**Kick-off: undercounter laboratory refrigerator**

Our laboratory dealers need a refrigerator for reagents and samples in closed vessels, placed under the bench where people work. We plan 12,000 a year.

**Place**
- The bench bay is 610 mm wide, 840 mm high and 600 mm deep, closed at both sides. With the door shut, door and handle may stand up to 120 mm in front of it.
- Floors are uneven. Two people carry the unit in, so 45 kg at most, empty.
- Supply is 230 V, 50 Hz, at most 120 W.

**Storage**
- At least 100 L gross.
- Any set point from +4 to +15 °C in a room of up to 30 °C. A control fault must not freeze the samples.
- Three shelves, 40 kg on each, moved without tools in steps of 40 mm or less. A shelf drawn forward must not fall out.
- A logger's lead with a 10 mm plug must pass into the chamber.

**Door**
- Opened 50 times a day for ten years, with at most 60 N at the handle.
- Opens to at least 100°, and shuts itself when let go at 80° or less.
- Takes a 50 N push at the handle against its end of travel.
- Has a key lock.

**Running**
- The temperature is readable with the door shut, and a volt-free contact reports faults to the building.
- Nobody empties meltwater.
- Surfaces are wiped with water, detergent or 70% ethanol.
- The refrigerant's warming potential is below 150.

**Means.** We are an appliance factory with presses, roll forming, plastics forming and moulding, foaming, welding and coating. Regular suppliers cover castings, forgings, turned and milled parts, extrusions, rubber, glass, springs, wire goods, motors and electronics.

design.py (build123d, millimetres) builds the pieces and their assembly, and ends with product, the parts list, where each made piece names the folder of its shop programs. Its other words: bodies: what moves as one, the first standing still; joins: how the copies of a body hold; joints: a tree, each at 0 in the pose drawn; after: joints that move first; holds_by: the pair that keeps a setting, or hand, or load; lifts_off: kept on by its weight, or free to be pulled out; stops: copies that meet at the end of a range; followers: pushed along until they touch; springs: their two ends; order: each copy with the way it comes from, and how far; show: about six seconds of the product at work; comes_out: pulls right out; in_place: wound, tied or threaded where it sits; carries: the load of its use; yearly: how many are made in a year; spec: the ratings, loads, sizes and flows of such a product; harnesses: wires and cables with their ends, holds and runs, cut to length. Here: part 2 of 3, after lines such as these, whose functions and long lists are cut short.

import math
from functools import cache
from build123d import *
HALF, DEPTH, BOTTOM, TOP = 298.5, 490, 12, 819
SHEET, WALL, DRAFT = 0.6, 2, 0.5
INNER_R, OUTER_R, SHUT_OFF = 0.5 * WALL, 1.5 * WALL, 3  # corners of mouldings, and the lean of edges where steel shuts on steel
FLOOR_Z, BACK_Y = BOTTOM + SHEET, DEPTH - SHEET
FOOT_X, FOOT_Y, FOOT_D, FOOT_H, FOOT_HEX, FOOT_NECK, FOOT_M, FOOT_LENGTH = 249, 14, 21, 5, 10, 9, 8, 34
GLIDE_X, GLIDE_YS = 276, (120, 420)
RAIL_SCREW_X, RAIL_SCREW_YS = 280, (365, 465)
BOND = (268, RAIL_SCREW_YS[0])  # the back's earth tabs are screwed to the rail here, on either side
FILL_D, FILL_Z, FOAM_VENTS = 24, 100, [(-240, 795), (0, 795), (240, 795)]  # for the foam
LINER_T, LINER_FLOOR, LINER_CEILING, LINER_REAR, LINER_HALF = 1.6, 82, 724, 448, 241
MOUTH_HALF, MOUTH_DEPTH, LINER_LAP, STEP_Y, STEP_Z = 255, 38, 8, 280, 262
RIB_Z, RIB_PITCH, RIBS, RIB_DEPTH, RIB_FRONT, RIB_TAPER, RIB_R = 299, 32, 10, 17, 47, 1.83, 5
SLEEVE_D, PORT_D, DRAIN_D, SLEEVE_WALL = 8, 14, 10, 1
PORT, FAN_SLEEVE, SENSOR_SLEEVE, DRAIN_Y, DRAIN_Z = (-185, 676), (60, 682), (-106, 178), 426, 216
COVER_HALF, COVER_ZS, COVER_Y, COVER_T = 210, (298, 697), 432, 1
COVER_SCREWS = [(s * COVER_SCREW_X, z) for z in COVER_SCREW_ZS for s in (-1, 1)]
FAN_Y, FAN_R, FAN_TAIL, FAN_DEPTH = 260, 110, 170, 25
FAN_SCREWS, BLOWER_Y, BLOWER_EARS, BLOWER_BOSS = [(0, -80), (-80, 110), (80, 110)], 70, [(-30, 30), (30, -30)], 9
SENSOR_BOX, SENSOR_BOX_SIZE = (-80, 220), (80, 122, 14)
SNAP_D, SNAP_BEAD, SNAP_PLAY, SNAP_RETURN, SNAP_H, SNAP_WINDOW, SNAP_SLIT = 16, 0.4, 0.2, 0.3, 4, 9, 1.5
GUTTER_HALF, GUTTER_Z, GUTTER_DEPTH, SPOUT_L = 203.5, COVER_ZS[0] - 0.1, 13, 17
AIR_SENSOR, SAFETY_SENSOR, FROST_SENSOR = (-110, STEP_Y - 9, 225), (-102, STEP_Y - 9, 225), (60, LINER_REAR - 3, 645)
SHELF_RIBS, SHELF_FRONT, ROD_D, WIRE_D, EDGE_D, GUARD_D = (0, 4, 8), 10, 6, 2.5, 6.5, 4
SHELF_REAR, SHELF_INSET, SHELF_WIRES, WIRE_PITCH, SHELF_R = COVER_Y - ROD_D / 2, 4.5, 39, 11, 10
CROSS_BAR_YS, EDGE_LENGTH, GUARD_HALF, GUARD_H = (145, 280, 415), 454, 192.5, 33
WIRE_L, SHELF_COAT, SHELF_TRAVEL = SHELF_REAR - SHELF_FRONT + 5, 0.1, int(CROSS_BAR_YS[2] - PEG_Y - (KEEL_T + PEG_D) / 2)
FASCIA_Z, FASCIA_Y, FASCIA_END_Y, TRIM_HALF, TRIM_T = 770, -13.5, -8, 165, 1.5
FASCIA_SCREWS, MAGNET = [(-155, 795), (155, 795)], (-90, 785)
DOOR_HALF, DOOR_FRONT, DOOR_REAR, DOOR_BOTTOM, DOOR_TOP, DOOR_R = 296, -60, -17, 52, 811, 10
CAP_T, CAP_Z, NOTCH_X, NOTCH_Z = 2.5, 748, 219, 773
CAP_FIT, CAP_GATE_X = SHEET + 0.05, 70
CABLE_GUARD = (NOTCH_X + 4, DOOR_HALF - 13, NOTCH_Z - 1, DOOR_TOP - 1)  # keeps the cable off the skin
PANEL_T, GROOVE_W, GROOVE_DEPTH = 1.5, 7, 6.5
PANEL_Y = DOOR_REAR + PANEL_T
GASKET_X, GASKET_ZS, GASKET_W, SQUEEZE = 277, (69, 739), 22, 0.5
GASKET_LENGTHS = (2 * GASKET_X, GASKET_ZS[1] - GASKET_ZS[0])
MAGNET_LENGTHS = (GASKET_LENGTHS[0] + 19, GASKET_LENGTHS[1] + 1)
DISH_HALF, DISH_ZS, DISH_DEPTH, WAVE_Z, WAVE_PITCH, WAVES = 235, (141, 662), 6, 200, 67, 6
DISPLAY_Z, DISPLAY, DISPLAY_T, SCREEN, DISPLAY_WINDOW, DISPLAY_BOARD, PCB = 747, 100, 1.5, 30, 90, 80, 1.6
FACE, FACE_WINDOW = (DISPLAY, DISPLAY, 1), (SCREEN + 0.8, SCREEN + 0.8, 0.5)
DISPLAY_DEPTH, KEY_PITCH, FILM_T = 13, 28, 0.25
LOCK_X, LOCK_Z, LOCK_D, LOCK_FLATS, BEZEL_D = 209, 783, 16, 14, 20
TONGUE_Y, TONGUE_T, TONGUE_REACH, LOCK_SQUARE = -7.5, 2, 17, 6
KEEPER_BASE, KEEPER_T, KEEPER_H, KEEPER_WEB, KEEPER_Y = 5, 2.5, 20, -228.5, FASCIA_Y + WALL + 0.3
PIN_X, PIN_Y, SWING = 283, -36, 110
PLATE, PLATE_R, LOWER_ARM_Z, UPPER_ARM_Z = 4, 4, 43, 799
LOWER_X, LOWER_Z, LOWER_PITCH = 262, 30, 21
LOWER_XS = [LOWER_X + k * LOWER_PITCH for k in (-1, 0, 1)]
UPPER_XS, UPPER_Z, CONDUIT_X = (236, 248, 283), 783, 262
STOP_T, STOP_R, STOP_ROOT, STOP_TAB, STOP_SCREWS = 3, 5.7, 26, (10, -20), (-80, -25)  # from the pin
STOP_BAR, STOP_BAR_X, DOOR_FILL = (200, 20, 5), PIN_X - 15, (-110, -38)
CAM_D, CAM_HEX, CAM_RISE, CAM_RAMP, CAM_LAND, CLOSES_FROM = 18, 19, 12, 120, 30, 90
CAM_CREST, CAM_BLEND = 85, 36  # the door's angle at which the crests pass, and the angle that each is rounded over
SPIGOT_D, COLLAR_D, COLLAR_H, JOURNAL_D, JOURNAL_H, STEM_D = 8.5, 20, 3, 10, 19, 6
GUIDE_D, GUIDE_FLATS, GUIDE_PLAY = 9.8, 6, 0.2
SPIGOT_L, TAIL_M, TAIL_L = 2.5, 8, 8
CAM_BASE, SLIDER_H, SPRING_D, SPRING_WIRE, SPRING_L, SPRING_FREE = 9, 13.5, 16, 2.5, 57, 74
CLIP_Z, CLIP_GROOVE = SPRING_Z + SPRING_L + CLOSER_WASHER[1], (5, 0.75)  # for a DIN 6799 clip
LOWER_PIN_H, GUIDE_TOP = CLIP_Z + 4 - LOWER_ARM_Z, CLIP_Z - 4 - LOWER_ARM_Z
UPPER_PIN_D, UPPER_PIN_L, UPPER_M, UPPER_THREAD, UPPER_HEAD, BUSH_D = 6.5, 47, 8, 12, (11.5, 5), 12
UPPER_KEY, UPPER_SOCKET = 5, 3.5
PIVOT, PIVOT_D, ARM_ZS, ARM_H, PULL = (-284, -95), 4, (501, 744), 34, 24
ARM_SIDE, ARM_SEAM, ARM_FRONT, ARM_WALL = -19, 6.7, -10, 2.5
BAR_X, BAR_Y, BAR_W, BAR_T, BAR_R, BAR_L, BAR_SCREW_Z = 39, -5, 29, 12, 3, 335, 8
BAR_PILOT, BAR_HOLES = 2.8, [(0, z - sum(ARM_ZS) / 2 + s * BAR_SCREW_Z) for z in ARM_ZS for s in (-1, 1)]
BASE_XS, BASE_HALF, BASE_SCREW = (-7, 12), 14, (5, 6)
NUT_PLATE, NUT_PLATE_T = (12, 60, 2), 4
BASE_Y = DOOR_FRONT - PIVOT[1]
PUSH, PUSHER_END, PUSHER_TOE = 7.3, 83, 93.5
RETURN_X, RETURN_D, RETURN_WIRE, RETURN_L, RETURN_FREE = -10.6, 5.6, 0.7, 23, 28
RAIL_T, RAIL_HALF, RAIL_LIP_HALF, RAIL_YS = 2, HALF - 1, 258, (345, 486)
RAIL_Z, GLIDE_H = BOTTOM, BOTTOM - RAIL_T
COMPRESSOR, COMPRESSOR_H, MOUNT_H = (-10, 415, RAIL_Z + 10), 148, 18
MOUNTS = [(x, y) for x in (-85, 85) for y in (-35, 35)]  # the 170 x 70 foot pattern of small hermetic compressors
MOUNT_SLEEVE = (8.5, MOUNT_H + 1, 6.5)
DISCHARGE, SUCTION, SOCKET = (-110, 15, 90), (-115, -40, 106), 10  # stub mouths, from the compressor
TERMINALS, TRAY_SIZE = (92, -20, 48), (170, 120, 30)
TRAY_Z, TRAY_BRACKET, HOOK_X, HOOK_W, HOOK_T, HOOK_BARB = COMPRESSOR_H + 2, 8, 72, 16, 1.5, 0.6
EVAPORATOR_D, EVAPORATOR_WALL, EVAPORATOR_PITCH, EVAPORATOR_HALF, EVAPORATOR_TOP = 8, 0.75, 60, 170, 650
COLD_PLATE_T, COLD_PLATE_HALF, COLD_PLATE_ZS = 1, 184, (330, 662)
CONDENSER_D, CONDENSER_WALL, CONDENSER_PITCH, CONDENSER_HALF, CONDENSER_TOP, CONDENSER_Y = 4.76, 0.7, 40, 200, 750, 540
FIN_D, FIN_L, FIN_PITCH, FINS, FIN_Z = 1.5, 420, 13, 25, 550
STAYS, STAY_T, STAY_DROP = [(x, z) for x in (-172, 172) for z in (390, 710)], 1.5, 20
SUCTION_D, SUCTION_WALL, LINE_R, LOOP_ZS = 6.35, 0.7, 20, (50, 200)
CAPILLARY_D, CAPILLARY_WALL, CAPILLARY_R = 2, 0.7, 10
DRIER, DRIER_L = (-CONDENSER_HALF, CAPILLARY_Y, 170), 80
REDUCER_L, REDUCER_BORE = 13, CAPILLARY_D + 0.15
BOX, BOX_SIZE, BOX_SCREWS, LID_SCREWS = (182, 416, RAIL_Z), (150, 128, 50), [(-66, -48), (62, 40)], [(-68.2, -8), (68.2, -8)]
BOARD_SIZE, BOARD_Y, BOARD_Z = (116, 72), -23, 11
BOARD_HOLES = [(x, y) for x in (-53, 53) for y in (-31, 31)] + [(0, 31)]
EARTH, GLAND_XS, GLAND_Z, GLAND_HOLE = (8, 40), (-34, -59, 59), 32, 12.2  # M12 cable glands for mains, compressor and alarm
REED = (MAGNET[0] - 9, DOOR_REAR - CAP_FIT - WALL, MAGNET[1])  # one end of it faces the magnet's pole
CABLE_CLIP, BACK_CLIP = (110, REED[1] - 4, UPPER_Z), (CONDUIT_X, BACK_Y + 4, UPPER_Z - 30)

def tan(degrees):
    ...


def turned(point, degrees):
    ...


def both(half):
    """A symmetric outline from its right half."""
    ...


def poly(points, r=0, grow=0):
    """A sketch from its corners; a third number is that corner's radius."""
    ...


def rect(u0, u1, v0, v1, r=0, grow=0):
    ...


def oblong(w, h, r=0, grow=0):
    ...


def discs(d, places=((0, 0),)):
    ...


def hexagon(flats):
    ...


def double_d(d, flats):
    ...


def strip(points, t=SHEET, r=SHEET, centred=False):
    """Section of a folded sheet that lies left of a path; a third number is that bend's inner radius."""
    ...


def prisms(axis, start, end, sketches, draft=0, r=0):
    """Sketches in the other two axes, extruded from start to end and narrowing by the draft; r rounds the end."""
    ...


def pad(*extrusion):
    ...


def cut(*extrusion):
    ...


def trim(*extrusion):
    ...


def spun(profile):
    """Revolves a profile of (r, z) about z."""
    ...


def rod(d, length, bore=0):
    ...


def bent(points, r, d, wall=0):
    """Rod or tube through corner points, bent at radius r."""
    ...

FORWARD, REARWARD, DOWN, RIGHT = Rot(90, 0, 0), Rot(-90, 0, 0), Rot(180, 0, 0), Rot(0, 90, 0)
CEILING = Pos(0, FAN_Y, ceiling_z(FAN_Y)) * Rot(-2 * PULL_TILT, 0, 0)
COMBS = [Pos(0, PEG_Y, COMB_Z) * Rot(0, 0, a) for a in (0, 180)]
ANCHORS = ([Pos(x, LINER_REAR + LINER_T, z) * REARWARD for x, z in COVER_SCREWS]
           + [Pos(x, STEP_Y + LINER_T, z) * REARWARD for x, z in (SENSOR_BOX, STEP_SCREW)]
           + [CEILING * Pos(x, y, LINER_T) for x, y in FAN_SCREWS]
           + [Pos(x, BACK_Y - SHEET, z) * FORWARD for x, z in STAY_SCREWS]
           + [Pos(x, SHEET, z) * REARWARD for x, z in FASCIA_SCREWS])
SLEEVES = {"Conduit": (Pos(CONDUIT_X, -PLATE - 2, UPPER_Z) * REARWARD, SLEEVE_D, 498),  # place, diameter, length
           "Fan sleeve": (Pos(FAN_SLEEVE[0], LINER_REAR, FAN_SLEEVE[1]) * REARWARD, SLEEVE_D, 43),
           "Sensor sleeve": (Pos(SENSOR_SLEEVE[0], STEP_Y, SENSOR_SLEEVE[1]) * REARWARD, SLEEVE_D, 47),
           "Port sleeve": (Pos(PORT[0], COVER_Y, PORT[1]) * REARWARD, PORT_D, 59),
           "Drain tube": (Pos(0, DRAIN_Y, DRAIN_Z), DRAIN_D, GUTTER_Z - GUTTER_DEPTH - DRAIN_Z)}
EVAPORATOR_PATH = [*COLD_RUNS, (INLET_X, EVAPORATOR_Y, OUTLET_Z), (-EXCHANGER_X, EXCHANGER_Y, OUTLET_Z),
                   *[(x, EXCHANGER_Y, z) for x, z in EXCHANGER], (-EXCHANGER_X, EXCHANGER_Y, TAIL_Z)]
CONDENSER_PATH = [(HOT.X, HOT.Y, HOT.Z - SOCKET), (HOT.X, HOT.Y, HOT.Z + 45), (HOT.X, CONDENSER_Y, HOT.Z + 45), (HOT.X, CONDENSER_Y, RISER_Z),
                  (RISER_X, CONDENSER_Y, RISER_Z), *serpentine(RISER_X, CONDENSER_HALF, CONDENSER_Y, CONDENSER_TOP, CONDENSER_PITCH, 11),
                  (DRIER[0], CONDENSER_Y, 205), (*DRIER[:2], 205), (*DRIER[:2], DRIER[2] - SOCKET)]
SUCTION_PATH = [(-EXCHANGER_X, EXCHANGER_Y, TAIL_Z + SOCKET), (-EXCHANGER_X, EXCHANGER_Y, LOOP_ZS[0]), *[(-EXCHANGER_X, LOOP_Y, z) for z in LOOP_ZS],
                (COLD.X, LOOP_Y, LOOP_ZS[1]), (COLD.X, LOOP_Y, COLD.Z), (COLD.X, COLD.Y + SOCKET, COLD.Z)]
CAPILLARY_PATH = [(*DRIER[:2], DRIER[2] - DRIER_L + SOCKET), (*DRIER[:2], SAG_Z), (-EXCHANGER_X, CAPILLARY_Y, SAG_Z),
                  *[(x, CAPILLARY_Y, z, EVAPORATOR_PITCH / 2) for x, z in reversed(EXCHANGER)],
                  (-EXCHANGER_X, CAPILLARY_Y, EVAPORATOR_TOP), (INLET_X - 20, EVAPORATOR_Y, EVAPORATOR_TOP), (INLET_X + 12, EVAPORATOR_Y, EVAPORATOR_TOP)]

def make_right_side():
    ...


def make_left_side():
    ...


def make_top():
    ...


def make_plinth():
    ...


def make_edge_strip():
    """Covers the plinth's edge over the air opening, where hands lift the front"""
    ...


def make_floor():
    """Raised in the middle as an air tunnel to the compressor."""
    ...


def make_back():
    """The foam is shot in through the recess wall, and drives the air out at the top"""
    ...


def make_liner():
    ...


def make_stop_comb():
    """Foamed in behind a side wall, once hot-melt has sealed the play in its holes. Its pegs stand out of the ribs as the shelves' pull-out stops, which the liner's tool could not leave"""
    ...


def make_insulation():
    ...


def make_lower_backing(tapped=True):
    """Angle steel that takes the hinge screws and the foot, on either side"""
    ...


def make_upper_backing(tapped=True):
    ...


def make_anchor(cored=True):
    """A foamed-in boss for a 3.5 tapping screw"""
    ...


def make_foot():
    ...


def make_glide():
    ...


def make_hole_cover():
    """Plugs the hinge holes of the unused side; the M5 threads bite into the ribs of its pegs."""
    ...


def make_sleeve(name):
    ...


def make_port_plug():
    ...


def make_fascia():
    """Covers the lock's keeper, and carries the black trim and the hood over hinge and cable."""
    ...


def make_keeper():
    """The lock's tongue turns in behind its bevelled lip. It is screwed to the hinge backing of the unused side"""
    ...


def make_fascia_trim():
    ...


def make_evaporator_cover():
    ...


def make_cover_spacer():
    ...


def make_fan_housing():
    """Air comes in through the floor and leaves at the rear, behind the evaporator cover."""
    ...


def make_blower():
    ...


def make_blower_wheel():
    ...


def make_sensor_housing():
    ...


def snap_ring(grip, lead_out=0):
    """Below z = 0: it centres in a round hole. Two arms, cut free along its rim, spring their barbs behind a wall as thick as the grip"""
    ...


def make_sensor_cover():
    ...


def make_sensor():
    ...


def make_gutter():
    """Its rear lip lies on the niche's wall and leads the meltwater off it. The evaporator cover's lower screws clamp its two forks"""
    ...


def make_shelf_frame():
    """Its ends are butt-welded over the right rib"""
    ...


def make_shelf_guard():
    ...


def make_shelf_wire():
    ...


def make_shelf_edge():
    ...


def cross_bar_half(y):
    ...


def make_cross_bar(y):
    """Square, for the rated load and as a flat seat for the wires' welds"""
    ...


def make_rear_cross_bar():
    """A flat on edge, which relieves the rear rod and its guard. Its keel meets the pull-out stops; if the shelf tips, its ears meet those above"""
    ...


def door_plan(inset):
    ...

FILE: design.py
def make_door_skin():
    handle_holes = [(PIVOT[0] + BASE_SCREW[0], z + s * BASE_SCREW[1]) for z in ARM_ZS for s in (-1, 1)]
    with BuildPart() as part:
        pad("z", DOOR_BOTTOM + CAP_T, DOOR_TOP - CAP_T, strip(both([(10 - DOOR_HALF, DOOR_REAR), (-DOOR_HALF, DOOR_REAR), (-DOOR_HALF, DOOR_FRONT, DOOR_R)])))
        cut("z", NOTCH_Z, DOOR_TOP, rect(NOTCH_X, HALF, DOOR_FRONT + DOOR_R + 1.6, 0))
        cut("y", DOOR_FRONT, DOOR_FRONT + SHEET, [Pos(0, DISPLAY_Z) * oblong(DISPLAY_WINDOW, DISPLAY_WINDOW), Pos(-LOCK_X, LOCK_Z) * double_d(LOCK_D + 0.2, LOCK_FLATS + 0.2)]
            + discs(SNAP_D, [(LOCK_X, LOCK_Z)]) + discs(4.5, handle_holes))
    return part.part


def stop_channel(grow):
    return Pos(STOP_BAR_X - STOP_BAR[0] / 2, PIN_Y) * oblong(*STOP_BAR[:2], grow=grow)


def make_bottom_cap():
    """With the closer's pocket, a channel for the stop's backing, the foam's fill hole, and a pad and a lug below."""
    pin, screws = [(PIN_X, PIN_Y)], [(PIN_X + x, PIN_Y) for x in STOP_SCREWS]
    height = LOWER_ARM_Z + LOWER_PIN_H + 3 - DOOR_BOTTOM
    lugs = [(-270, -208, -46, -22, 4), (-11, 11, -40, -22, 4)]
    with BuildPart() as part:
        pad("z", CAP_T, 0, door_plan(0), 1)
        pad("z", CAP_T, 8, door_plan(CAP_FIT), DRAFT)
        cut("z", 8, CAP_T, door_plan(CAP_FIT + 1.6), DRAFT)
        pad("z", 0, -6, [rect(*lug) for lug in lugs], 3)
        cut("z", CAP_T, CAP_T - 6, [rect(*lug, -WALL) for lug in lugs], 3)
        pad("z", CAP_T, height + WALL, discs(CAM_D + 5.8, pin), DRAFT)
        cut("z", 0, height, discs(CAM_D + 2, pin), DRAFT)
        pad("z", CAP_T, 8, stop_channel(1.8), DRAFT)
        cut("z", 8, CAP_T, stop_channel(0.15), DRAFT)
        cut("z", 0, CAP_T, discs(5.2, screws) + discs(FILL_D, [DOOR_FILL]))
    return part.part


def make_stop_backing():
    """A tapped flat, foamed in, that spreads the stop's moment along the door"""
    with BuildPart() as part:
        pad("z", 0, STOP_BAR[2], stop_channel(0))
        cut("z", 0, STOP_BAR[2], discs(5, [(PIN_X + x, PIN_Y) for x in STOP_SCREWS]))
    return part.part


def cap_rooms():
    """The top cap's pockets, and notches for cable, display and handle"""
    low, high, floor = CAP_Z + CAP_T, DOOR_TOP - CAP_T, DOOR_REAR - CAP_FIT - WALL
    pockets = [(4 - DOOR_HALF, -LOCK_X - 0.65, low, high), (0.65 - LOCK_X, -130, low, high), (-128, NOTCH_X - WALL, low, high),
               (NOTCH_X, DOOR_HALF - 3, low, 759), (NOTCH_X, DOOR_HALF - 3, 759 + CAP_T, NOTCH_Z - CAP_T)]
    return (prisms("y", DOOR_FRONT, floor, [rect(*pocket, 1.8) for pocket in pockets], DRAFT, CAP_T / 2)
            + prisms("y", DOOR_FRONT, floor, rect(NOTCH_X - 6, NOTCH_X + 3, NOTCH_Z + 0.8, DOOR_TOP - 5), SHUT_OFF)
            + prisms("y", DOOR_FRONT, DOOR_FRONT + SHEET + DISPLAY_DEPTH + 0.2, Pos(0, CAP_Z) * oblong(DISPLAY + 2, 12), SHUT_OFF)
            + prisms("y", DOOR_FRONT, DOOR_FRONT + 9, Pos(PIVOT[0] + BASE_SCREW[0], CAP_Z) * oblong(13, 12), 1))


def make_top_cap(drilled=True):
    """A box, closed in front by the skin, that keeps the foam from lock, cable and upper hinge."""
    front, rear, lock = DOOR_FRONT + CAP_FIT, DOOR_REAR - CAP_FIT, (-LOCK_X, LOCK_Z)
    with BuildPart() as part:
        pad("z", CAP_Z, DOOR_TOP - CAP_T, door_plan(CAP_FIT))
        pad("z", DOOR_TOP - CAP_T, DOOR_TOP, door_plan(0))
        trim("y", DOOR_FRONT, rear, poly(both([(DOOR_HALF - SHEET, CAP_Z), (DOOR_HALF - SHEET, DOOR_TOP - CAP_T), (DOOR_HALF, DOOR_TOP - CAP_T), (DOOR_HALF, DOOR_TOP)])), DRAFT)
        add(cap_rooms(), mode=Mode.SUBTRACT)
        cut("y", rear, DOOR_FRONT, rect(NOTCH_X, HALF, NOTCH_Z - 0.2, DOOR_TOP - CAP_T + 0.4, CAP_T / 2), DRAFT)
        pad("y", rear - WALL, front, discs(LOCK_D + 6, [lock]), DRAFT)  # backs the skin under the bezel
        fillet([e for e in part.edges(Select.NEW) if e.center().Y > front + 1], INNER_R)
        cut("y", front, rear - WALL, discs(LOCK_D + 1.4, [lock]), DRAFT)
        cut("y", rear - WALL, rear, Pos(lock) * double_d(LOCK_D + 0.6, LOCK_FLATS + 0.6))
        pad("z", CAP_Z, CAP_Z + 1, Pos(CAP_GATE_X, DOOR_FRONT + DOOR_R) * oblong(14, 2.8))  # land for the gate
        pad("y", front, front + WALL, rect(*CABLE_GUARD))
        fillet(part.edges(Select.NEW).group_by(Axis.Y)[-1], INNER_R)
        cut("y", rear, rear - 0.4, strip([(3 - DOOR_HALF, NOTCH_Z), (-NOTCH_X - 4, NOTCH_Z), (-NOTCH_X - 4, DOOR_TOP - 1)]))  # seam of the unused hinge notch
        pad("y", rear, rear + 0.8, discs(13, [(-268, LOCK_Z)]), 10)
        if drilled:
            cut("z", 757, DOOR_TOP, discs(BUSH_D, [(PIN_X, PIN_Y)]))
    return part.part


@cache
def panel_form(g):
    """What lies on the chamber's side of the door panel, grown by g: a waved dish, and the gasket's groove, which has no neck"""
    y, middle, (w, h) = PANEL_Y - g, Pos(0, sum(GASKET_ZS) / 2), GASKET_LENGTHS
    waves = [(y - DISH_DEPTH + 2.5 * (k % 2), WAVE_Z + k * WAVE_PITCH / 2, 60) for k in range(2 * WAVES + 1)]
    with BuildPart() as dish:
        pad("x", -DISH_HALF, DISH_HALF, poly([(y, DISH_ZS[0]), *waves, (y, DISH_ZS[1])]))
        trim("z", *DISH_ZS, poly(both([(DISH_HALF - 50, y - DISH_DEPTH - 0.5), (DISH_HALF, y)])))
    with BuildPart() as part:
        pad("y", y, y - GROOVE_DEPTH, middle * oblong(w + GROOVE_W, h + GROOVE_W, 1.8, g))
        cut("y", y, y - GROOVE_DEPTH, middle * oblong(w - GROOVE_W, h - GROOVE_W, 4, -g))
        fillet(part.edges().group_by(Axis.Y)[0], 1.5 + g)
        pad("y", y, -5, rect(-310, 310, 40, 768))
        fillet([e for e in part.edges().group_by(Axis.Y)[-3] if abs(e.center().X) < HALF and DOOR_BOTTOM < e.center().Z < CAP_Z], 2.1 - 0.5 * g)
        add(dish.part)
    return part.part


def make_door_panel():
    with BuildPart() as part:
        add(panel_form(PANEL_T))
        add(panel_form(0), mode=Mode.SUBTRACT)
        trim("y", DOOR_FRONT, 0, rect(1.5 - DOOR_HALF, DOOR_HALF - 1.5, DOOR_BOTTOM + 3, CAP_Z + 4))
    return part.part


def make_door_core():
    low, skin = DOOR_BOTTOM + CAP_T, DOOR_FRONT + SHEET
    with BuildPart() as part:
        pad("z", DOOR_BOTTOM + 8, CAP_Z, [door_plan(SHEET), rect(10 - DOOR_HALF, DOOR_HALF - 10, PIN_Y, DOOR_REAR)])
        pad("z", low, DOOR_BOTTOM + 8, door_plan(CAP_FIT + 1.7))
        add(panel_form(PANEL_T), mode=Mode.SUBTRACT)
        cut("z", low, LOWER_ARM_Z + LOWER_PIN_H + 5, rect(PIN_X - 12, DOOR_HALF + 12, PIN_Y - 12, PIN_Y + 24, 11))
        cut("z", low, DOOR_BOTTOM + 8, [stop_channel(1.8), Pos(15, 0) * stop_channel(1.8)])
        pad("z", low + STOP_BAR[2], DOOR_BOTTOM + 8, stop_channel(0))
        cut("z", low, DOOR_BOTTOM + 11, discs(6, [(PIN_X + x, PIN_Y) for x in STOP_SCREWS]))
        cut("y", skin, skin + NUT_PLATE_T, [Pos(PIVOT[0] + BASE_SCREW[0], z) * oblong(*NUT_PLATE) for z in ARM_ZS])
        cut("y", skin, skin + 8, discs(5, [(PIVOT[0] + BASE_SCREW[0], z + s * BASE_SCREW[1]) for z in ARM_ZS for s in (-1, 1)]))
        add(Pos(0, skin, DISPLAY_Z) * REARWARD * make_display_housing(False), mode=Mode.SUBTRACT)
    return part.part


# The gasket's section as (y, outward): head with the magnet's chamber, bellows, base and barb
HEAD_Y, CELL_YS = SQUEEZE - 5.2, (SQUEEZE - 4.2, SQUEEZE - 1)  # head, lips and barb are drawn free, into what squeezes them
FOLD_Y = (HEAD_Y + PANEL_Y + 2.2) / 2
GASKET_FOOT = [(2, -5.9), (3.9, -5.1), (4.2, -2), (1.5, -2), (1.5, 1), (8, 1), (GASKET_W / 2, -0.7), (GASKET_W / 2, 0.3), (8, 2.2)]
GASKET_OUTLINE = [(y, u) for u, y in both([(u, PANEL_Y + y) for u, y in GASKET_FOOT] + [(2.2, FOLD_Y), (8, HEAD_Y), (GASKET_W / 2, HEAD_Y), (GASKET_W / 2, SQUEEZE)])]
GASKET_HOLES = [*[[(CELL_YS[1], u0), (CELL_YS[1], u1), (CELL_YS[0], u1), (CELL_YS[0], u0)] for u0, u1 in ((0.6, 10), (-10, -0.6))],
                [(y, u) for u, y in both([(6.8, PANEL_Y + 2.2), (1, FOLD_Y), (6.8, HEAD_Y)])]]


def make_gasket(length):
    reach = length / 2 + GASKET_W
    with BuildPart() as part:
        pad("x", -reach, reach, poly(GASKET_OUTLINE))
        cut("x", -reach, reach, [poly(hole) for hole in GASKET_HOLES])
        trim("y", -30, SQUEEZE, poly(both([(length / 2 - GASKET_W, -GASKET_W), (reach, GASKET_W)])))
    return part.part


def make_magnet_strip(length):
    with BuildPart() as part:
        pad("x", -length / 2, length / 2, Pos(sum(CELL_YS) / 2, 5.3) * oblong(3, 9))
    return part.part


def make_display_housing(hollow=True):
    with BuildPart() as part:
        pad("z", 0, 1.5, oblong(DISPLAY, DISPLAY, 2))
        pad("z", 0, DISPLAY_DEPTH, oblong(DISPLAY_WINDOW, DISPLAY_WINDOW, 1.5, WALL), 1, OUTER_R)
        fillet(part.edges(Select.NEW), INNER_R)
        if hollow:
            cut("z", 0, DISPLAY_DEPTH - WALL, oblong(DISPLAY_WINDOW, DISPLAY_WINDOW, 1.5), 1, INNER_R)
            cut("z", 0, DISPLAY_DEPTH, rect(-33, 33, -41, -14, 2))
            pad("z", DISPLAY_DEPTH - WALL, PCB - SHEET, discs(3.4, both([(37, -37), (37, 0), (37, 37)]) + [(0, 37)]), 1)
    return part.part


def make_display_face():
    with BuildPart() as part:
        pad("z", 0, DISPLAY_T, oblong(*FACE))
        cut("z", 0, DISPLAY_T, oblong(*FACE_WINDOW))
    return part.part


def make_display_film():
    """Unbroken smoked polyester, laminated over face and screen"""
    with BuildPart() as part:
        pad("z", 0, FILM_T, oblong(*FACE))
    return part.part


def make_screen():
    with BuildPart() as part:
        pad("z", 0, DISPLAY_T, oblong(SCREEN, SCREEN))
    return part.part


def make_display_board():
    with BuildPart() as part:
        pad("z", 0, PCB, oblong(DISPLAY_BOARD, DISPLAY_BOARD))
    return part.part


def make_reed_switch():
    with BuildPart() as part:
        pad("y", 0, -6, oblong(23, 14, 1))
    return part.part


def make_cable_clip():
    base = REED[1] - CABLE_CLIP[1]
    with BuildPart() as part:
        pad("y", base, base - 2, oblong(14, 14, 1))
        pad("x", -4, 4, discs(5.5))
        cut("x", -4, 4, discs(2.8))
    return part.part


LOCK_GRIP, LOCK_REACH = DOOR_REAR - CAP_FIT - DOOR_FRONT, TONGUE_Y - DOOR_FRONT


def make_lock_body():
    with BuildPart() as part:
        pad("z", 0, LOCK_GRIP, double_d(LOCK_D, LOCK_FLATS))
        pad("z", LOCK_GRIP, LOCK_GRIP + 1.35, discs(12))  # groove for a DIN 6799 clip
        pad("z", LOCK_GRIP + 1.35, LOCK_REACH - 0.2, double_d(LOCK_D, LOCK_FLATS))
        pad("z", 0, -2, discs(BEZEL_D), 15)
        cut("z", -2, LOCK_REACH, discs(10.1))
        cut("z", -2, 0, discs(13.2))
    return part.part


def make_lock_plug():
    with BuildPart() as part:
        spun([(0, -2), (6.5, -2), (6.5, 0), (5, 0), (5, LOCK_REACH), (0, LOCK_REACH)])
        pad("z", LOCK_REACH, LOCK_REACH + TONGUE_T - 0.2, oblong(LOCK_SQUARE, LOCK_SQUARE, 1))
        cut("z", LOCK_REACH - 9, LOCK_REACH + TONGUE_T, discs(4))
        cut("z", -2, 20, oblong(2, 7))
    return part.part


def make_lock_tongue():
    with BuildPart() as part:
        pad("z", 0, TONGUE_T, poly(both([(5, -TONGUE_REACH, 3), (7.2, 6.6, 4)])))
        cut("z", 0, TONGUE_T, oblong(LOCK_SQUARE + 0.2, LOCK_SQUARE + 0.2, 1))
    return part.part


def make_blanking_cap():
    with BuildPart() as part:
        spun([(0, 0), (BEZEL_D / 2, 0), (BEZEL_D / 2, 1.2, 0.6), (0, 1.2)])
        add(snap_ring(SHEET))
    return part.part


# ---- Handle

def make_handle_plate():
    with BuildPart() as part:
        pad("z", 0, NUT_PLATE_T, oblong(*NUT_PLATE))
        cut("z", 0, NUT_PLATE_T, discs(4, [(0, s * BASE_SCREW[1]) for s in (-1, 1)]))
    return part.part


RAIL_FRONT = ARM_SEAM + ARM_WALL + PUSH


def make_handle_base(drilled=True):
    """Two lugs carry the pivot, and their noses are the lever's rest; two ribs end its pull; a T-rail guides the pusher"""
    x0, x1 = BASE_XS
    rest = ARM_FRONT + ARM_WALL
    stop = ARM_SEAM / math.cos(math.radians(PULL)) - (x0 + 0.2) * tan(PULL)
    with BuildPart() as part:
        pad("y", BASE_Y, rest, rect(x0, x1, -BASE_HALF, BASE_HALF), DRAFT)
        trim("z", -ARM_H, ARM_H, poly([(x0 - 1, BASE_Y), (x0 - 1, stop), (-5, -5, 4.5), (7, -5), (9, rest), (x1, rest), (x1, BASE_Y)]))
        chamfer(part.edges().group_by(Axis.Y)[0].filter_by(Axis.X), 0.7)  # clears the lever's round corners
        cut("y", rest, stop, rect(x0 - 2, x1 + 2, -11, 11), DRAFT)
        cut("y", stop, BASE_Y - 3, rect(x0 + ARM_WALL, x1 - ARM_WALL, -10.8, 10.8, 1), DRAFT)
        pad("y", BASE_Y, stop, rect(x0, x0 + ARM_WALL, -ARM_H / 2, ARM_H / 2), DRAFT)
        pad("y", BASE_Y, RAIL_FRONT, [rect(-16.3, -13.8, -BASE_HALF, BASE_HALF), rect(-15, x0 + 1, -5.2, 5.2)], DRAFT)
        cut("y", RAIL_FRONT, ARM_SEAM + ARM_WALL + RETURN_L, discs(RETURN_D + 0.8, [(RETURN_X, 0)]), DRAFT)
        cut("y", BASE_Y - 3, BASE_Y, discs(4.5, [(BASE_SCREW[0], s * BASE_SCREW[1]) for s in (-1, 1)]))
        if drilled:
            cut("z", -ARM_H, ARM_H, discs(PIVOT_D + 0.2))
    return part.part


def lever_body(inset):
    bar_side, bar_rear = BAR_X - BAR_W / 2 - 0.2, BAR_Y + BAR_T / 2
    plan = [(ARM_SIDE - 0.1, 12), (ARM_SIDE, 5.2), (-2, ARM_FRONT), (bar_side - 0.2, ARM_FRONT), (bar_side, bar_rear), (BAR_X + 9, bar_rear), (BAR_X + 9.2, 12)]
    with BuildPart() as part:
        pad("y", ARM_SEAM, ARM_FRONT, oblong(120, ARM_H - 2 * inset), 1)
        trim("z", -ARM_H, ARM_H, poly(plan, grow=-inset))
        if inset:
            fillet([e for e in part.edges() if e.center().Y < ARM_SEAM - 1], INNER_R)
    return part.part


def make_handle_lever(drilled=True):
    with BuildPart() as part:
        add(lever_body(0))
        add(lever_body(ARM_WALL), mode=Mode.SUBTRACT)
        cut("y", 0, ARM_SEAM, discs(4, [(BAR_X, s * BAR_SCREW_Z) for s in (-1, 1)]))
        if drilled:
            cut("z", -ARM_H, ARM_H, discs(PIVOT_D - 0.1))
    return part.part


PUSHER_LIP, PUSHER_GUIDE = (-13.5, 10), 27.5


def make_pusher():
    """The arm's outer cheek: the lever's heel slides it back, and its toe pushes the door off the cabinet."""
    inner, tip, half = ARM_SIDE + ARM_WALL, BASE_XS[0] - 0.4, ARM_H / 2
    edges = [(-half, ARM_WALL - half), (half - ARM_WALL, half)]
    with BuildPart() as part:
        pad("x", inner, ARM_SIDE, rect(ARM_SEAM, PUSHER_END, -half, half), DRAFT)
        pad("x", inner, -12.6, [rect(ARM_SEAM, PUSHER_END, *edge) for edge in edges], DRAFT)
        pad("x", inner, -11, [rect(ARM_SEAM, PUSHER_GUIDE, *edge) for edge in edges], DRAFT)
        pad("x", PUSHER_LIP[0], -11, [rect(ARM_SEAM + 0.1, PUSHER_GUIDE - 0.1, *sorted((s * PUSHER_LIP[1], s * (half - 1)))) for s in (-1, 1)])
        pad("x", inner, tip, [rect(ARM_SEAM, ARM_SEAM + ARM_WALL, -8, 8), rect(PUSHER_END - 3, PUSHER_END, -half, half)], DRAFT)
        pad("x", tip - 3, tip, rect(PUSHER_END - 1, PUSHER_TOE, 2 - half, half - 2))
    return part.part


def make_return_spring():
    return rod(RETURN_D, RETURN_L, RETURN_D - 2 * RETURN_WIRE)


def make_handle_bar():
    with BuildPart() as part:
        pad("z", -BAR_L / 2, BAR_L / 2, oblong(BAR_W, BAR_T, BAR_R))
        cut("z", -BAR_L / 2, BAR_L / 2, oblong(BAR_W, BAR_T, BAR_R, -WALL))
        cut("y", 0, BAR_T, discs(BAR_PILOT, BAR_HOLES))
    return part.part


def make_bar_cap():
    with BuildPart() as part:
        pad("z", 0, WALL, oblong(BAR_W, BAR_T, BAR_R), 3)
        pad("z", 0, -3, oblong(BAR_W, BAR_T, BAR_R, -0.1 - WALL))
        cut("z", -3, 0, oblong(BAR_W - 7, BAR_T - 7, 1), 1)
    return part.part


# ---- Hinges and closer

def make_lower_hinge():
    """The door's stop meets the arm's right edge."""
    x0, x1 = LOWER_XS[0] - 14, PIN_X + turned(STOP_TAB, SWING).X
    nose = PIN_Y - 13
    with BuildPart() as part:
        pad("x", x0, x1, strip([(0, 17), (0, LOWER_ARM_Z), (nose, LOWER_ARM_Z)], PLATE, PLATE_R))
        trim("z", 0, TOP, poly([(x0, 0), (x0, -10), (x0 + 5, nose, 5), (x1, nose, 10), (x1, 0)]))
        trim("y", nose, 0, rect(x0, x1, 17, TOP, 4))
        cut("y", -PLATE, 0, discs(5.5, [(x, LOWER_Z) for x in LOWER_XS]))
        cut("z", 0, TOP, discs(SPIGOT_D - 0.1, [(PIN_X, PIN_Y)]))
    return part.part


def make_upper_hinge():
    x0, x1, eye = UPPER_XS[0] - 8, PIN_X + 9, 8.5
    with BuildPart() as part:
        pad("x", x0, x1, strip([(0, UPPER_Z - 9), (0, UPPER_ARM_Z), (PIN_Y - eye - 1, UPPER_ARM_Z)], PLATE, PLATE_R))
        trim("z", 0, TOP, poly([(x0, 0), (x0, -12, 2), (PIN_X - eye, -24, 5), (PIN_X - eye, PIN_Y - eye - 1, 6), (PIN_X + eye, PIN_Y - eye - 1, 6),
                                (PIN_X + eye, PIN_Y + 4, 5), (PIN_X + 6, -23, 5), (PIN_X + 6, -16, 5), (x1, -10), (x1, 0)]))
        cut("y", -PLATE, 0, discs(5.5, [(x, UPPER_Z) for x in UPPER_XS]) + discs(SLEEVE_D + 0.5, [(CONDUIT_X, UPPER_Z)]))
        cut("z", 0, TOP, discs(UPPER_M + 0.1, [(PIN_X, PIN_Y)]))
    return part.part


UPPER_PIN_PROFILE = [(0, -UPPER_PIN_L), (UPPER_PIN_D / 2, -UPPER_PIN_L, 0.8), (UPPER_PIN_D / 2, -UPPER_THREAD - 0.3), (UPPER_M / 2, 0.4 - UPPER_THREAD),
                     (UPPER_M / 2, 0), (UPPER_HEAD[0] / 2, 0), (UPPER_HEAD[0] / 2, UPPER_HEAD[1], 0.5), (0, UPPER_HEAD[1])]
LOWER_PIN_PROFILE = [(0, -TAIL_L), (TAIL_M / 2, -TAIL_L), (TAIL_M / 2, -SPIGOT_L), (SPIGOT_D / 2, 0.5 - SPIGOT_L), (SPIGOT_D / 2, 0), (COLLAR_D / 2, 0, 0.4),
                     (COLLAR_D / 2, COLLAR_H, 0.4), (JOURNAL_D / 2, COLLAR_H), (JOURNAL_D / 2, JOURNAL_H), (0, JOURNAL_H)]


def make_upper_pin():
    """A nut clamps it in the hinge; a key reaches it through the door's cap. Its tip keeps the door from lifting."""
    with BuildPart() as part:
        spun(UPPER_PIN_PROFILE)
        cut("z", UPPER_HEAD[1] - UPPER_SOCKET, UPPER_HEAD[1], hexagon(UPPER_KEY))
    return part.part


def make_hinge_bush():
    with BuildPart() as part:
        pad("z", 0, 1.5, discs(BUSH_D + 4))
        pad("z", 0, -15, discs(BUSH_D - 0.1), DRAFT)
        cut("z", -15, 1.5, discs(UPPER_PIN_D + 0.5), DRAFT)
    return part.part


def guide_section():
    """Two flats, wide enough that the sliding cam does not bind on them under its torque."""
    corner = math.degrees(math.asin(GUIDE_FLATS / GUIDE_D))
    return [tuple(turned((GUIDE_D / 2, 0), side + corner * k))[:2] for side in (0, 180) for k in (-1, 0, 1)]


def make_lower_pin():
    """Knurled into the hinge, in a jig that clocks it, and drawn down by an M8 nut; the door turns on its journal, and the closer's greased cam slides on its flats."""
    groove = CLIP_Z - LOWER_ARM_Z
    with BuildPart() as part:
        spun(LOWER_PIN_PROFILE)
        pad("z", JOURNAL_H, GUIDE_TOP, poly(guide_section()))
        pad("z", GUIDE_TOP, groove, discs(STEM_D))
        pad("z", groove, groove + CLIP_GROOVE[1], discs(CLIP_GROOVE[0]))
        pad("z", groove + CLIP_GROOVE[1], LOWER_PIN_H, discs(STEM_D))
    return part.part


def cam_height(angle):
    """A parabola joins land and ramp."""
    blend = min(max(angle + CAM_BLEND / 2, 0), CAM_BLEND)
    return CAM_RISE * (1 - (blend ** 2 / (2 * CAM_BLEND) + max(angle - CAM_BLEND / 2, 0)) / CAM_RAMP)


def cam_lobes():
    """Two lobes on z = 0: each a land, a round crest, then a helical ramp down."""
    r0, r1 = JOURNAL_D / 2 + 0.3, CAM_D / 2 - 0.2
    angles = list(range(-CAM_LAND - 6, CAM_RAMP + 13, 6))
    rails = [Edge.make_spline([turned((r, 0, cam_height(a)), a) for a in angles], parameters=angles) for r in (r0 - 1, r1 + 1)]
    above = Solid.extrude(Face.make_surface_from_curves(*rails), (0, 0, 2 * CAM_RISE))
    with BuildPart() as part:
        revolve(Rot(0, 0, -CAM_LAND) * (Plane.XZ * poly([(r0, -1), (r1, -1), (r1 - 0.15, CAM_RISE + 0.1), (r0 + 0.15, CAM_RISE + 0.1)])), Axis.Z, CAM_LAND + CAM_RAMP + 4)
        add(above, mode=Mode.SUBTRACT)
        split(bisect_by=Plane((0, 0, -2), z_dir=turned((0, 1, -tan(1.5)), -CAM_LAND)))
    return [part.part, Rot(0, 0, 180) * part.part]


def make_door_cam():
    """The door's bearing, keyed in the stop plate."""
    with BuildPart() as part:
        pad("z", 0, 3, discs(23))
        pad("z", 3, 3 + STOP_T, hexagon(CAM_HEX), DRAFT)
        pad("z", 3 + STOP_T, CAM_BASE, discs(CAM_D), 1)
        cut("z", 0, CAM_BASE, discs(JOURNAL_D + 0.35), DRAFT)
        with Locations((0, 0, CAM_BASE)):
            add(cam_lobes())
    return part.part


def make_sliding_cam():
    with BuildPart() as part:
        pad("z", 0, SLIDER_H, discs(CAM_D), 2)
        cut("z", 0, SLIDER_H, poly(guide_section(), grow=GUIDE_PLAY), DRAFT)
        with Locations(Rot(0, 0, CAM_CREST) * DOWN):
            add(cam_lobes())
    return part.part


def make_closer_spring():
    return rod(SPRING_D, SPRING_L, SPRING_D - 2 * SPRING_WIRE)


def make_stop_plate():
    """Round the pin, with its top at z = 0. The tab's wide root bears a hand's push on the open door"""
    x, y = STOP_TAB
    with BuildPart() as part:
        pad("z", -STOP_T, 0, poly([(STOP_SCREWS[0] - 8, -14, 3), (15, -14, 2), (15, 15, 7), (STOP_SCREWS[0] - 8, 15, 3)]))
        pad("x", x - STOP_ROOT, x, strip([(-13, 0), (y - STOP_T, 0), (y - STOP_T, -30)], STOP_T, STOP_R))
        cut("y", y - STOP_T, y, poly([(x - STOP_ROOT, -11), (0, -17, 3), (0, -30), (x - STOP_ROOT, -30)]))
        cut("z", -STOP_T, 0, [hexagon(CAM_HEX + 0.3)] + discs(5.2, [(u, 0) for u in STOP_SCREWS]))
    return part.part


# ---- Cooling circuit

def make_evaporator_plate():
    with BuildPart() as part:
        pad("y", 0, COLD_PLATE_T, rect(-COLD_PLATE_HALF, COLD_PLATE_HALF, *COLD_PLATE_ZS, 3))
    return part.part


def make_evaporator_tube():
    """Fed at the top. From its last run it rises, which keeps liquid back, and goes round in the foam as the heat exchanger."""
    return bent(EVAPORATOR_PATH, EVAPORATOR_PITCH / 2, EVAPORATOR_D, EVAPORATOR_WALL)


def make_condenser_tube():
    return bent(CONDENSER_PATH, CONDENSER_PITCH / 2, CONDENSER_D, CONDENSER_WALL)


def make_condenser_wire():
    return rod(FIN_D, FIN_L)


def make_condenser_bracket():
    reach = CONDENSER_Y - CONDENSER_D / 2 - STAY_T - BACK_Y
    with BuildPart() as part:
        pad("x", -8, 8, strip([(reach, 6), (reach, -8), (0, -8), (0, -STAY_DROP - 9)], STAY_T, STAY_T))
        cut("y", 0, STAY_T, discs(4.5, [(0, -STAY_DROP)]))
    return part.part


def make_suction_line():
    """A loop that gives as the compressor shakes."""
    return bent(SUCTION_PATH, LINE_R, SUCTION_D, SUCTION_WALL)


def make_capillary():
    """Soldered along the return pipe, whose gas it warms; it ends inside the foam."""
    return bent(CAPILLARY_PATH, CAPILLARY_R, CAPILLARY_D, CAPILLARY_WALL)


def make_reducer():
    return rod(SUCTION_D, REDUCER_L, REDUCER_BORE)


def make_drier():
    top, bottom = CONDENSER_D / 2 + 0.07, CAPILLARY_D / 2 + 0.07
    with BuildPart() as part:
        spun([(top, 0), (3.3, 0), (3.3, -8), (8, -16), (8, 16 - DRIER_L), (2, 8 - DRIER_L), (2, -DRIER_L),
              (bottom, -DRIER_L), (bottom, 9 - DRIER_L), (7.3, 17 - DRIER_L), (7.3, -17), (top, -9)])
    return part.part


def make_compressor():
    stubs = [([(-60, DISCHARGE[1], 56), (*DISCHARGE[:2], 56), DISCHARGE], CONDENSER_D + 0.15),
             ([(-60, -5, SUCTION[2]), (SUCTION[0], -5, SUCTION[2]), SUCTION], SUCTION_D + 0.15)]
    with BuildPart() as part:
        pad("z", 3, COMPRESSOR_H, oblong(160, 130, 64))
        fillet(part.edges().group_by(Axis.Z)[-1], 40)
        fillet(part.edges().group_by(Axis.Z)[0], 25)
        pad("z", 80, 86, oblong(160, 130, 64, 2))
        pad("z", 0, 3, oblong(198, 98, 14))
        cut("z", 0, 3, discs(16, MOUNTS))
        pad("x", 70, 105, rect(-22, 22, 35, 95, 4))  # cover of terminals, starter and overload protector
        cut("x", 83, 103, rect(-20, 20, 37, 60))
        cut("y", 0, 22, discs(8, [TERMINALS[::2]]))
        add([bent(points, 12, bore + 1.6, 0.8) for points, bore in stubs])
        pad("x", -70, -125, discs(6, [(-18, 70)]))  # charging tube, sealed
        pad("z", TRAY_Z - TRAY_BRACKET, TRAY_Z, [oblong(2 * HOOK_X, 30)] + [Pos(0, s * (HOOK_W / 2 + 3.3)) * oblong(2 * HOOK_X + 8, 6) for s in (-1, 1)])  # the tray's bracket
    return part.part


def make_mount():
    bore = MOUNT_SLEEVE[0] / 2 + 0.25
    with BuildPart() as part:
        spun([(bore, 0), (12, 0), (12, 10), (8, 10), (8, 13), (10, 13), (8, MOUNT_H), (bore, MOUNT_H)])
    return part.part


def make_mount_sleeve():
    """Takes the nut, and leaves the grommet free."""
    return rod(*MOUNT_SLEEVE)

def make_compressor_rail():
    """The side walls stand on its flat ends."""
    y0, y1 = RAIL_YS
    holes = discs(6, [(COMPRESSOR[0] + x, COMPRESSOR[1] + y) for x, y in MOUNTS]) + discs(4, [(BOX[0] + EARTH[0], BOX[1] + EARTH[1])])
    holes += discs(3.4, both([(RAIL_SCREW_X, y) for y in RAIL_SCREW_YS] + [BOND, (GLIDE_X, GLIDE_YS[1])])) + discs(2.8, [(BOX[0] + x, BOX[1] + y) for x, y in BOX_SCREWS])
    with BuildPart() as part:
        pad("x", -RAIL_LIP_HALF, RAIL_LIP_HALF, strip([(y0, 14), (y0, 0), (y1, 0), (y1, 14)], RAIL_T, RAIL_T))
        pad("z", 0, RAIL_T, rect(-RAIL_HALF, RAIL_HALF, y0 + 6, y1 - 6, 3))
        cut("z", 0, RAIL_T, holes)
    return part.part


def tray_spillway():
    return prisms("z", TRAY_SIZE[2], TRAY_SIZE[2] - 4, Pos(-TRAY_SIZE[0] / 2, 0) * oblong(12, 20), 3)


def make_drip_tray():
    """Two hooks clip it on the compressor. It pulls off and comes out to the rear, and spills over on the side away from the electrics."""
    w, d, h = TRAY_SIZE
    x, z = HOOK_X + 0.1, -TRAY_BRACKET
    hook = [(x, 0), (x, z), (x - HOOK_BARB, z - HOOK_BARB), (x - HOOK_BARB, z - 1), (x + 0.4, z - 3), (x + HOOK_T - 0.2, z - 3), (x + HOOK_T, 0)]
    with BuildPart() as part:
        pad("z", h, 0, oblong(w, d, 25), 3)
        cut("z", h, WALL, oblong(w, d, 25, -WALL), 3)
        pad("y", -HOOK_W / 2, HOOK_W / 2, [poly([(s * u, v) for u, v in hook]) for s in (-1, 1)])
        cut("x", -w, w, [poly([(s * HOOK_W / 2, 0), (s * (HOOK_W / 2 - 0.3), z - 4), (s * HOOK_W, z - 4)]) for s in (-1, 1)])
        add(tray_spillway(), mode=Mode.SUBTRACT)
    return part.part


# ---- Electrics

def lead_notches():
    return prisms("z", BOX_SIZE[2], BOX_SIZE[2] - 10, [rect(30, 44, 56, 70), rect(32, 40, -70, -56)], 3)


def make_board_box(drilled=True):
    w, d, h = BOX_SIZE
    posts = [(x, y + BOARD_Y) for x, y in BOARD_HOLES]
    with BuildPart() as part:
        pad("z", h, 0, oblong(w, d, 4), DRAFT, OUTER_R)
        cut("z", h, WALL, oblong(w, d, 4, -WALL), DRAFT, INNER_R)
        add(lead_notches(), mode=Mode.SUBTRACT)
        pad("z", WALL, BOARD_Z, discs(6.4, posts), 1)
        cut("z", BOARD_Z, WALL, discs(2.3, posts), DRAFT)
        pad("z", WALL, h, discs(12, LID_SCREWS), DRAFT)
        cut("z", 0, h - 10.5, discs(8, LID_SCREWS), DRAFT)
        cut("z", h, h - 9, discs(2.3, LID_SCREWS), DRAFT)
        cut("z", 0, WALL, discs(4, BOX_SCREWS) + discs(14, [EARTH]))
        if drilled:
            cut("y", d / 2 - 5, d / 2, discs(GLAND_HOLE, [(x, GLAND_Z) for x in GLAND_XS]))
    return part.part


def make_box_lid():
    w, d, _ = BOX_SIZE
    with BuildPart() as part:
        pad("z", -WALL, WALL, oblong(w, d, 4, 2.3), 2)
        cut("z", -WALL, 0, oblong(w, d, 4, 0.4), 2)
        cut("z", 0, WALL, discs(3.4, LID_SCREWS))
    return part.part


def make_power_board():
    with BuildPart() as part:
        pad("z", 0, PCB, oblong(*BOARD_SIZE))
        cut("z", 0, PCB, discs(3.2, BOARD_HOLES))
    return part.part


# ---- Standard parts

@cache
def screw(d, length, head_d, head_h):
    with BuildPart() as part:
        spun([(0, -length), (d / 2, -length), (d / 2, 0), (head_d / 2, 0), (head_d / 2, head_h, head_h * 0.6), (0, head_h)])
    return part.part


def nut(d, flats, height):
    with BuildPart() as part:
        pad("z", 0, height, hexagon(flats))
        cut("z", 0, height, discs(d))
    return part.part


def e_clip(groove, d, t):
    with BuildPart() as part:
        pad("z", 0, t, discs(d))
        cut("z", 0, t, discs(groove) + [rect(0, d, -0.42 * groove, 0.42 * groove)])
    return part.part


def make_gland():
    with BuildPart() as part:
        spun([(3, -8), (6, -8), (6, 0), (8.4, 0), (8.4, 22, 3), (3, 22)])
    return part.part


if __name__ == "__main__":
    SIDES = (1, -1)
    pin, box, compressor = Pos(PIN_X, PIN_Y), Pos(BOX), Pos(COMPRESSOR)
    arms = [Pos(*PIVOT, z) for z in ARM_ZS]
    bar = Pos(PIVOT[0] + BAR_X, PIVOT[1] + BAR_Y, sum(ARM_ZS) / 2)
    lock = Pos(-LOCK_X, DOOR_FRONT, LOCK_Z) * REARWARD
    display = Pos(0, DOOR_FRONT, DISPLAY_Z)
    sensor_box = Pos(SENSOR_BOX[0], STEP_Y, SENSOR_BOX[1]) * FORWARD
    blower = CEILING * Pos(0, BLOWER_Y, WALL - FAN_DEPTH)
    mounts = [Pos(COMPRESSOR[0] + x, COMPRESSOR[1] + y, RAIL_Z) for x, y in MOUNTS]
    rail_seats = [Pos(s * RAIL_SCREW_X, y, FLOOR_Z) for s in SIDES for y in RAIL_SCREW_YS] + [Pos(*place, FLOOR_Z + SHEET) for place in both([BOND])]
    glides = [Pos(s * GLIDE_X, y, z) for s in SIDES for y, z in zip(GLIDE_YS, (RAIL_T, 0))]
    glands = [box * Pos(x, BOX_SIZE[1] / 2 - (BOX_SIZE[2] - GLAND_Z) * tan(DRAFT), GLAND_Z) * Rot(-DRAFT, 0, 0) * REARWARD for x in GLAND_XS]
    shelves = [Pos(0, -2 * SHELF_COAT, RIB_Z + k * RIB_PITCH + SHELF_COAT) for k in SHELF_RIBS]
    level_seals = [Pos(0, 0, GASKET_ZS[1]), Pos(0, 0, GASKET_ZS[0]) * Rot(0, 180, 0)]
    upright_seals = [Pos(s * GASKET_X, 0, sum(GASKET_ZS) / 2) * Rot(0, s * 90, 0) for s in SIDES]
    hinge_screw, long_screw, tapping_screw, short_screw = screw(5, 12, 9.5, 2.75), screw(3.5, 25, 6.6, 2.9), screw(3.5, 13, 6.6, 2.9), screw(3.5, 9.5, 6.6, 2.9)

    def copies(piece, places):
        return [place * piece for place in places]

    def cross_bars(y):
        return copies(make_cross_bar(y), [shelf * Pos(-cross_bar_half(y), y, ROD_D / 2) * RIGHT for shelf in shelves])

    def sleeve(name):
        return SLEEVES[name][0] * make_sleeve(name)

    assembly = Compound(children=[
        Location() * make_right_side(),  # Right side-1
        Location() * make_left_side(),  # Left side-1
        Location() * make_top(),  # Top-1
        Location() * make_plinth(),  # Plinth-1
        Location() * make_edge_strip(),  # Edge strip-1
        Location() * make_floor(),  # Floor-1
        Location() * make_back(),  # Back-1
        Location() * make_liner(),  # Liner-1
        Location() * make_insulation(),  # Insulation-1
        *copies(make_lower_backing(), [Pos(s * LOWER_X, SHEET, FLOOR_Z + SHEET) for s in SIDES]),  # Lower backing
        *copies(make_upper_backing(), [Pos(0, SHEET, UPPER_Z) * Rot(0, a, 0) for a in (0, 180)]),  # Upper backing
        *copies(make_anchor(), ANCHORS),  # Anchor
        *copies(make_stop_comb(), COMBS),  # Stop comb
        sleeve("Conduit"),  # Conduit-1
        sleeve("Fan sleeve"),  # Fan sleeve-1
        sleeve("Sensor sleeve"),  # Sensor sleeve-1
        sleeve("Port sleeve"),  # Port sleeve-1
        sleeve("Drain tube"),  # Drain tube-1
        SLEEVES["Port sleeve"][0] * Pos(0, 0, SLEEVES["Port sleeve"][2]) * make_port_plug(),  # Port plug-1
        *copies(make_foot(), [Pos(s * FOOT_X, FOOT_Y) for s in SIDES]),  # Foot
        *copies(make_glide(), glides),  # Glide
        Pos(-LOWER_X, 0, LOWER_Z) * FORWARD * make_hole_cover(),  # Hole cover-1
        Pos(0, 0, UPPER_Z - KEEPER_H / 2) * make_keeper(),  # Keeper-1
        Location() * make_fascia(),  # Fascia-1
        Pos(0, FASCIA_Y + TRIM_T, (FASCIA_Z + TOP) / 2) * FORWARD * make_fascia_trim(),  # Fascia trim-1
        Pos(MAGNET[0], FASCIA_Y + TRIM_T + WALL, MAGNET[1]) * REARWARD * rod(10, 3),  # Switch magnet-1
        Pos(0, COVER_Y) * make_evaporator_cover(),  # Evaporator cover-1
        *copies(make_cover_spacer(), [Pos(x, LINER_REAR, z) * FORWARD for x, z in COVER_SCREWS[2:]]),  # Cover spacer
        CEILING * make_fan_housing(),  # Fan housing-1
        blower * make_blower(),  # Blower-1
        blower * make_blower_wheel(),  # Blower wheel-1
        sensor_box * make_sensor_housing(),  # Sensor housing-1
        sensor_box * Pos(0, 0, SENSOR_BOX_SIZE[2] - WALL) * make_sensor_cover(),  # Sensor cover-1
        *copies(make_sensor(), [Pos(AIR_SENSOR), Pos(FROST_SENSOR) * DOWN, Pos(SAFETY_SENSOR)]),  # Sensor
        Pos(0, DRAIN_Y, GUTTER_Z) * make_gutter(),  # Gutter-1
        *copies(make_shelf_frame(), shelves),  # Shelf frame
        *cross_bars(CROSS_BAR_YS[0]),  # Front cross bar
        *cross_bars(CROSS_BAR_YS[1]),  # Middle cross bar
        *copies(make_rear_cross_bar(), [shelf * Pos(0, CROSS_BAR_YS[2]) for shelf in shelves]),  # Rear cross bar
        *copies(make_shelf_wire(), [shelf * Pos((k - SHELF_WIRES // 2) * WIRE_PITCH, SHELF_REAR + 2, ROD_D + WIRE_D / 2) * FORWARD
                                    for shelf in shelves for k in range(SHELF_WIRES)]),  # Shelf wire
        *copies(make_shelf_edge(), [shelf * Pos(-EDGE_LENGTH / 2, SHELF_FRONT, ROD_D + WIRE_D + EDGE_D / 2) * RIGHT for shelf in shelves]),  # Shelf edge
        *copies(make_shelf_guard(), [shelf * Pos(0, SHELF_REAR) for shelf in shelves]),  # Shelf guard
        Location() * make_door_skin(),  # Door skin-1
        Pos(0, 0, DOOR_BOTTOM) * make_bottom_cap(),  # Bottom cap-1
        Pos(0, 0, DOOR_BOTTOM + CAP_T) * make_stop_backing(),  # Stop backing-1
        Location() * make_top_cap(),  # Top cap-1
        Location() * make_door_core(),  # Door core-1
        Location() * make_door_panel(),  # Door panel-1
        *copies(make_gasket(GASKET_LENGTHS[0]), level_seals),  # Short gasket
        *copies(make_gasket(GASKET_LENGTHS[1]), upright_seals),  # Long gasket
        *copies(make_magnet_strip(MAGNET_LENGTHS[0]), level_seals),  # Short magnet
        *copies(make_magnet_strip(MAGNET_LENGTHS[1]), upright_seals),  # Long magnet
        display * Pos(0, SHEET) * REARWARD * make_display_housing(),  # Display housing-1
        display * FORWARD * make_display_face(),  # Display face-1
        display * Pos(0, -DISPLAY_T) * FORWARD * make_display_film(),  # Display film-1
        display * FORWARD * make_screen(),  # Screen-1
        display * REARWARD * make_display_board(),  # Display board-1
        Pos(REED) * make_reed_switch(),  # Reed switch-1
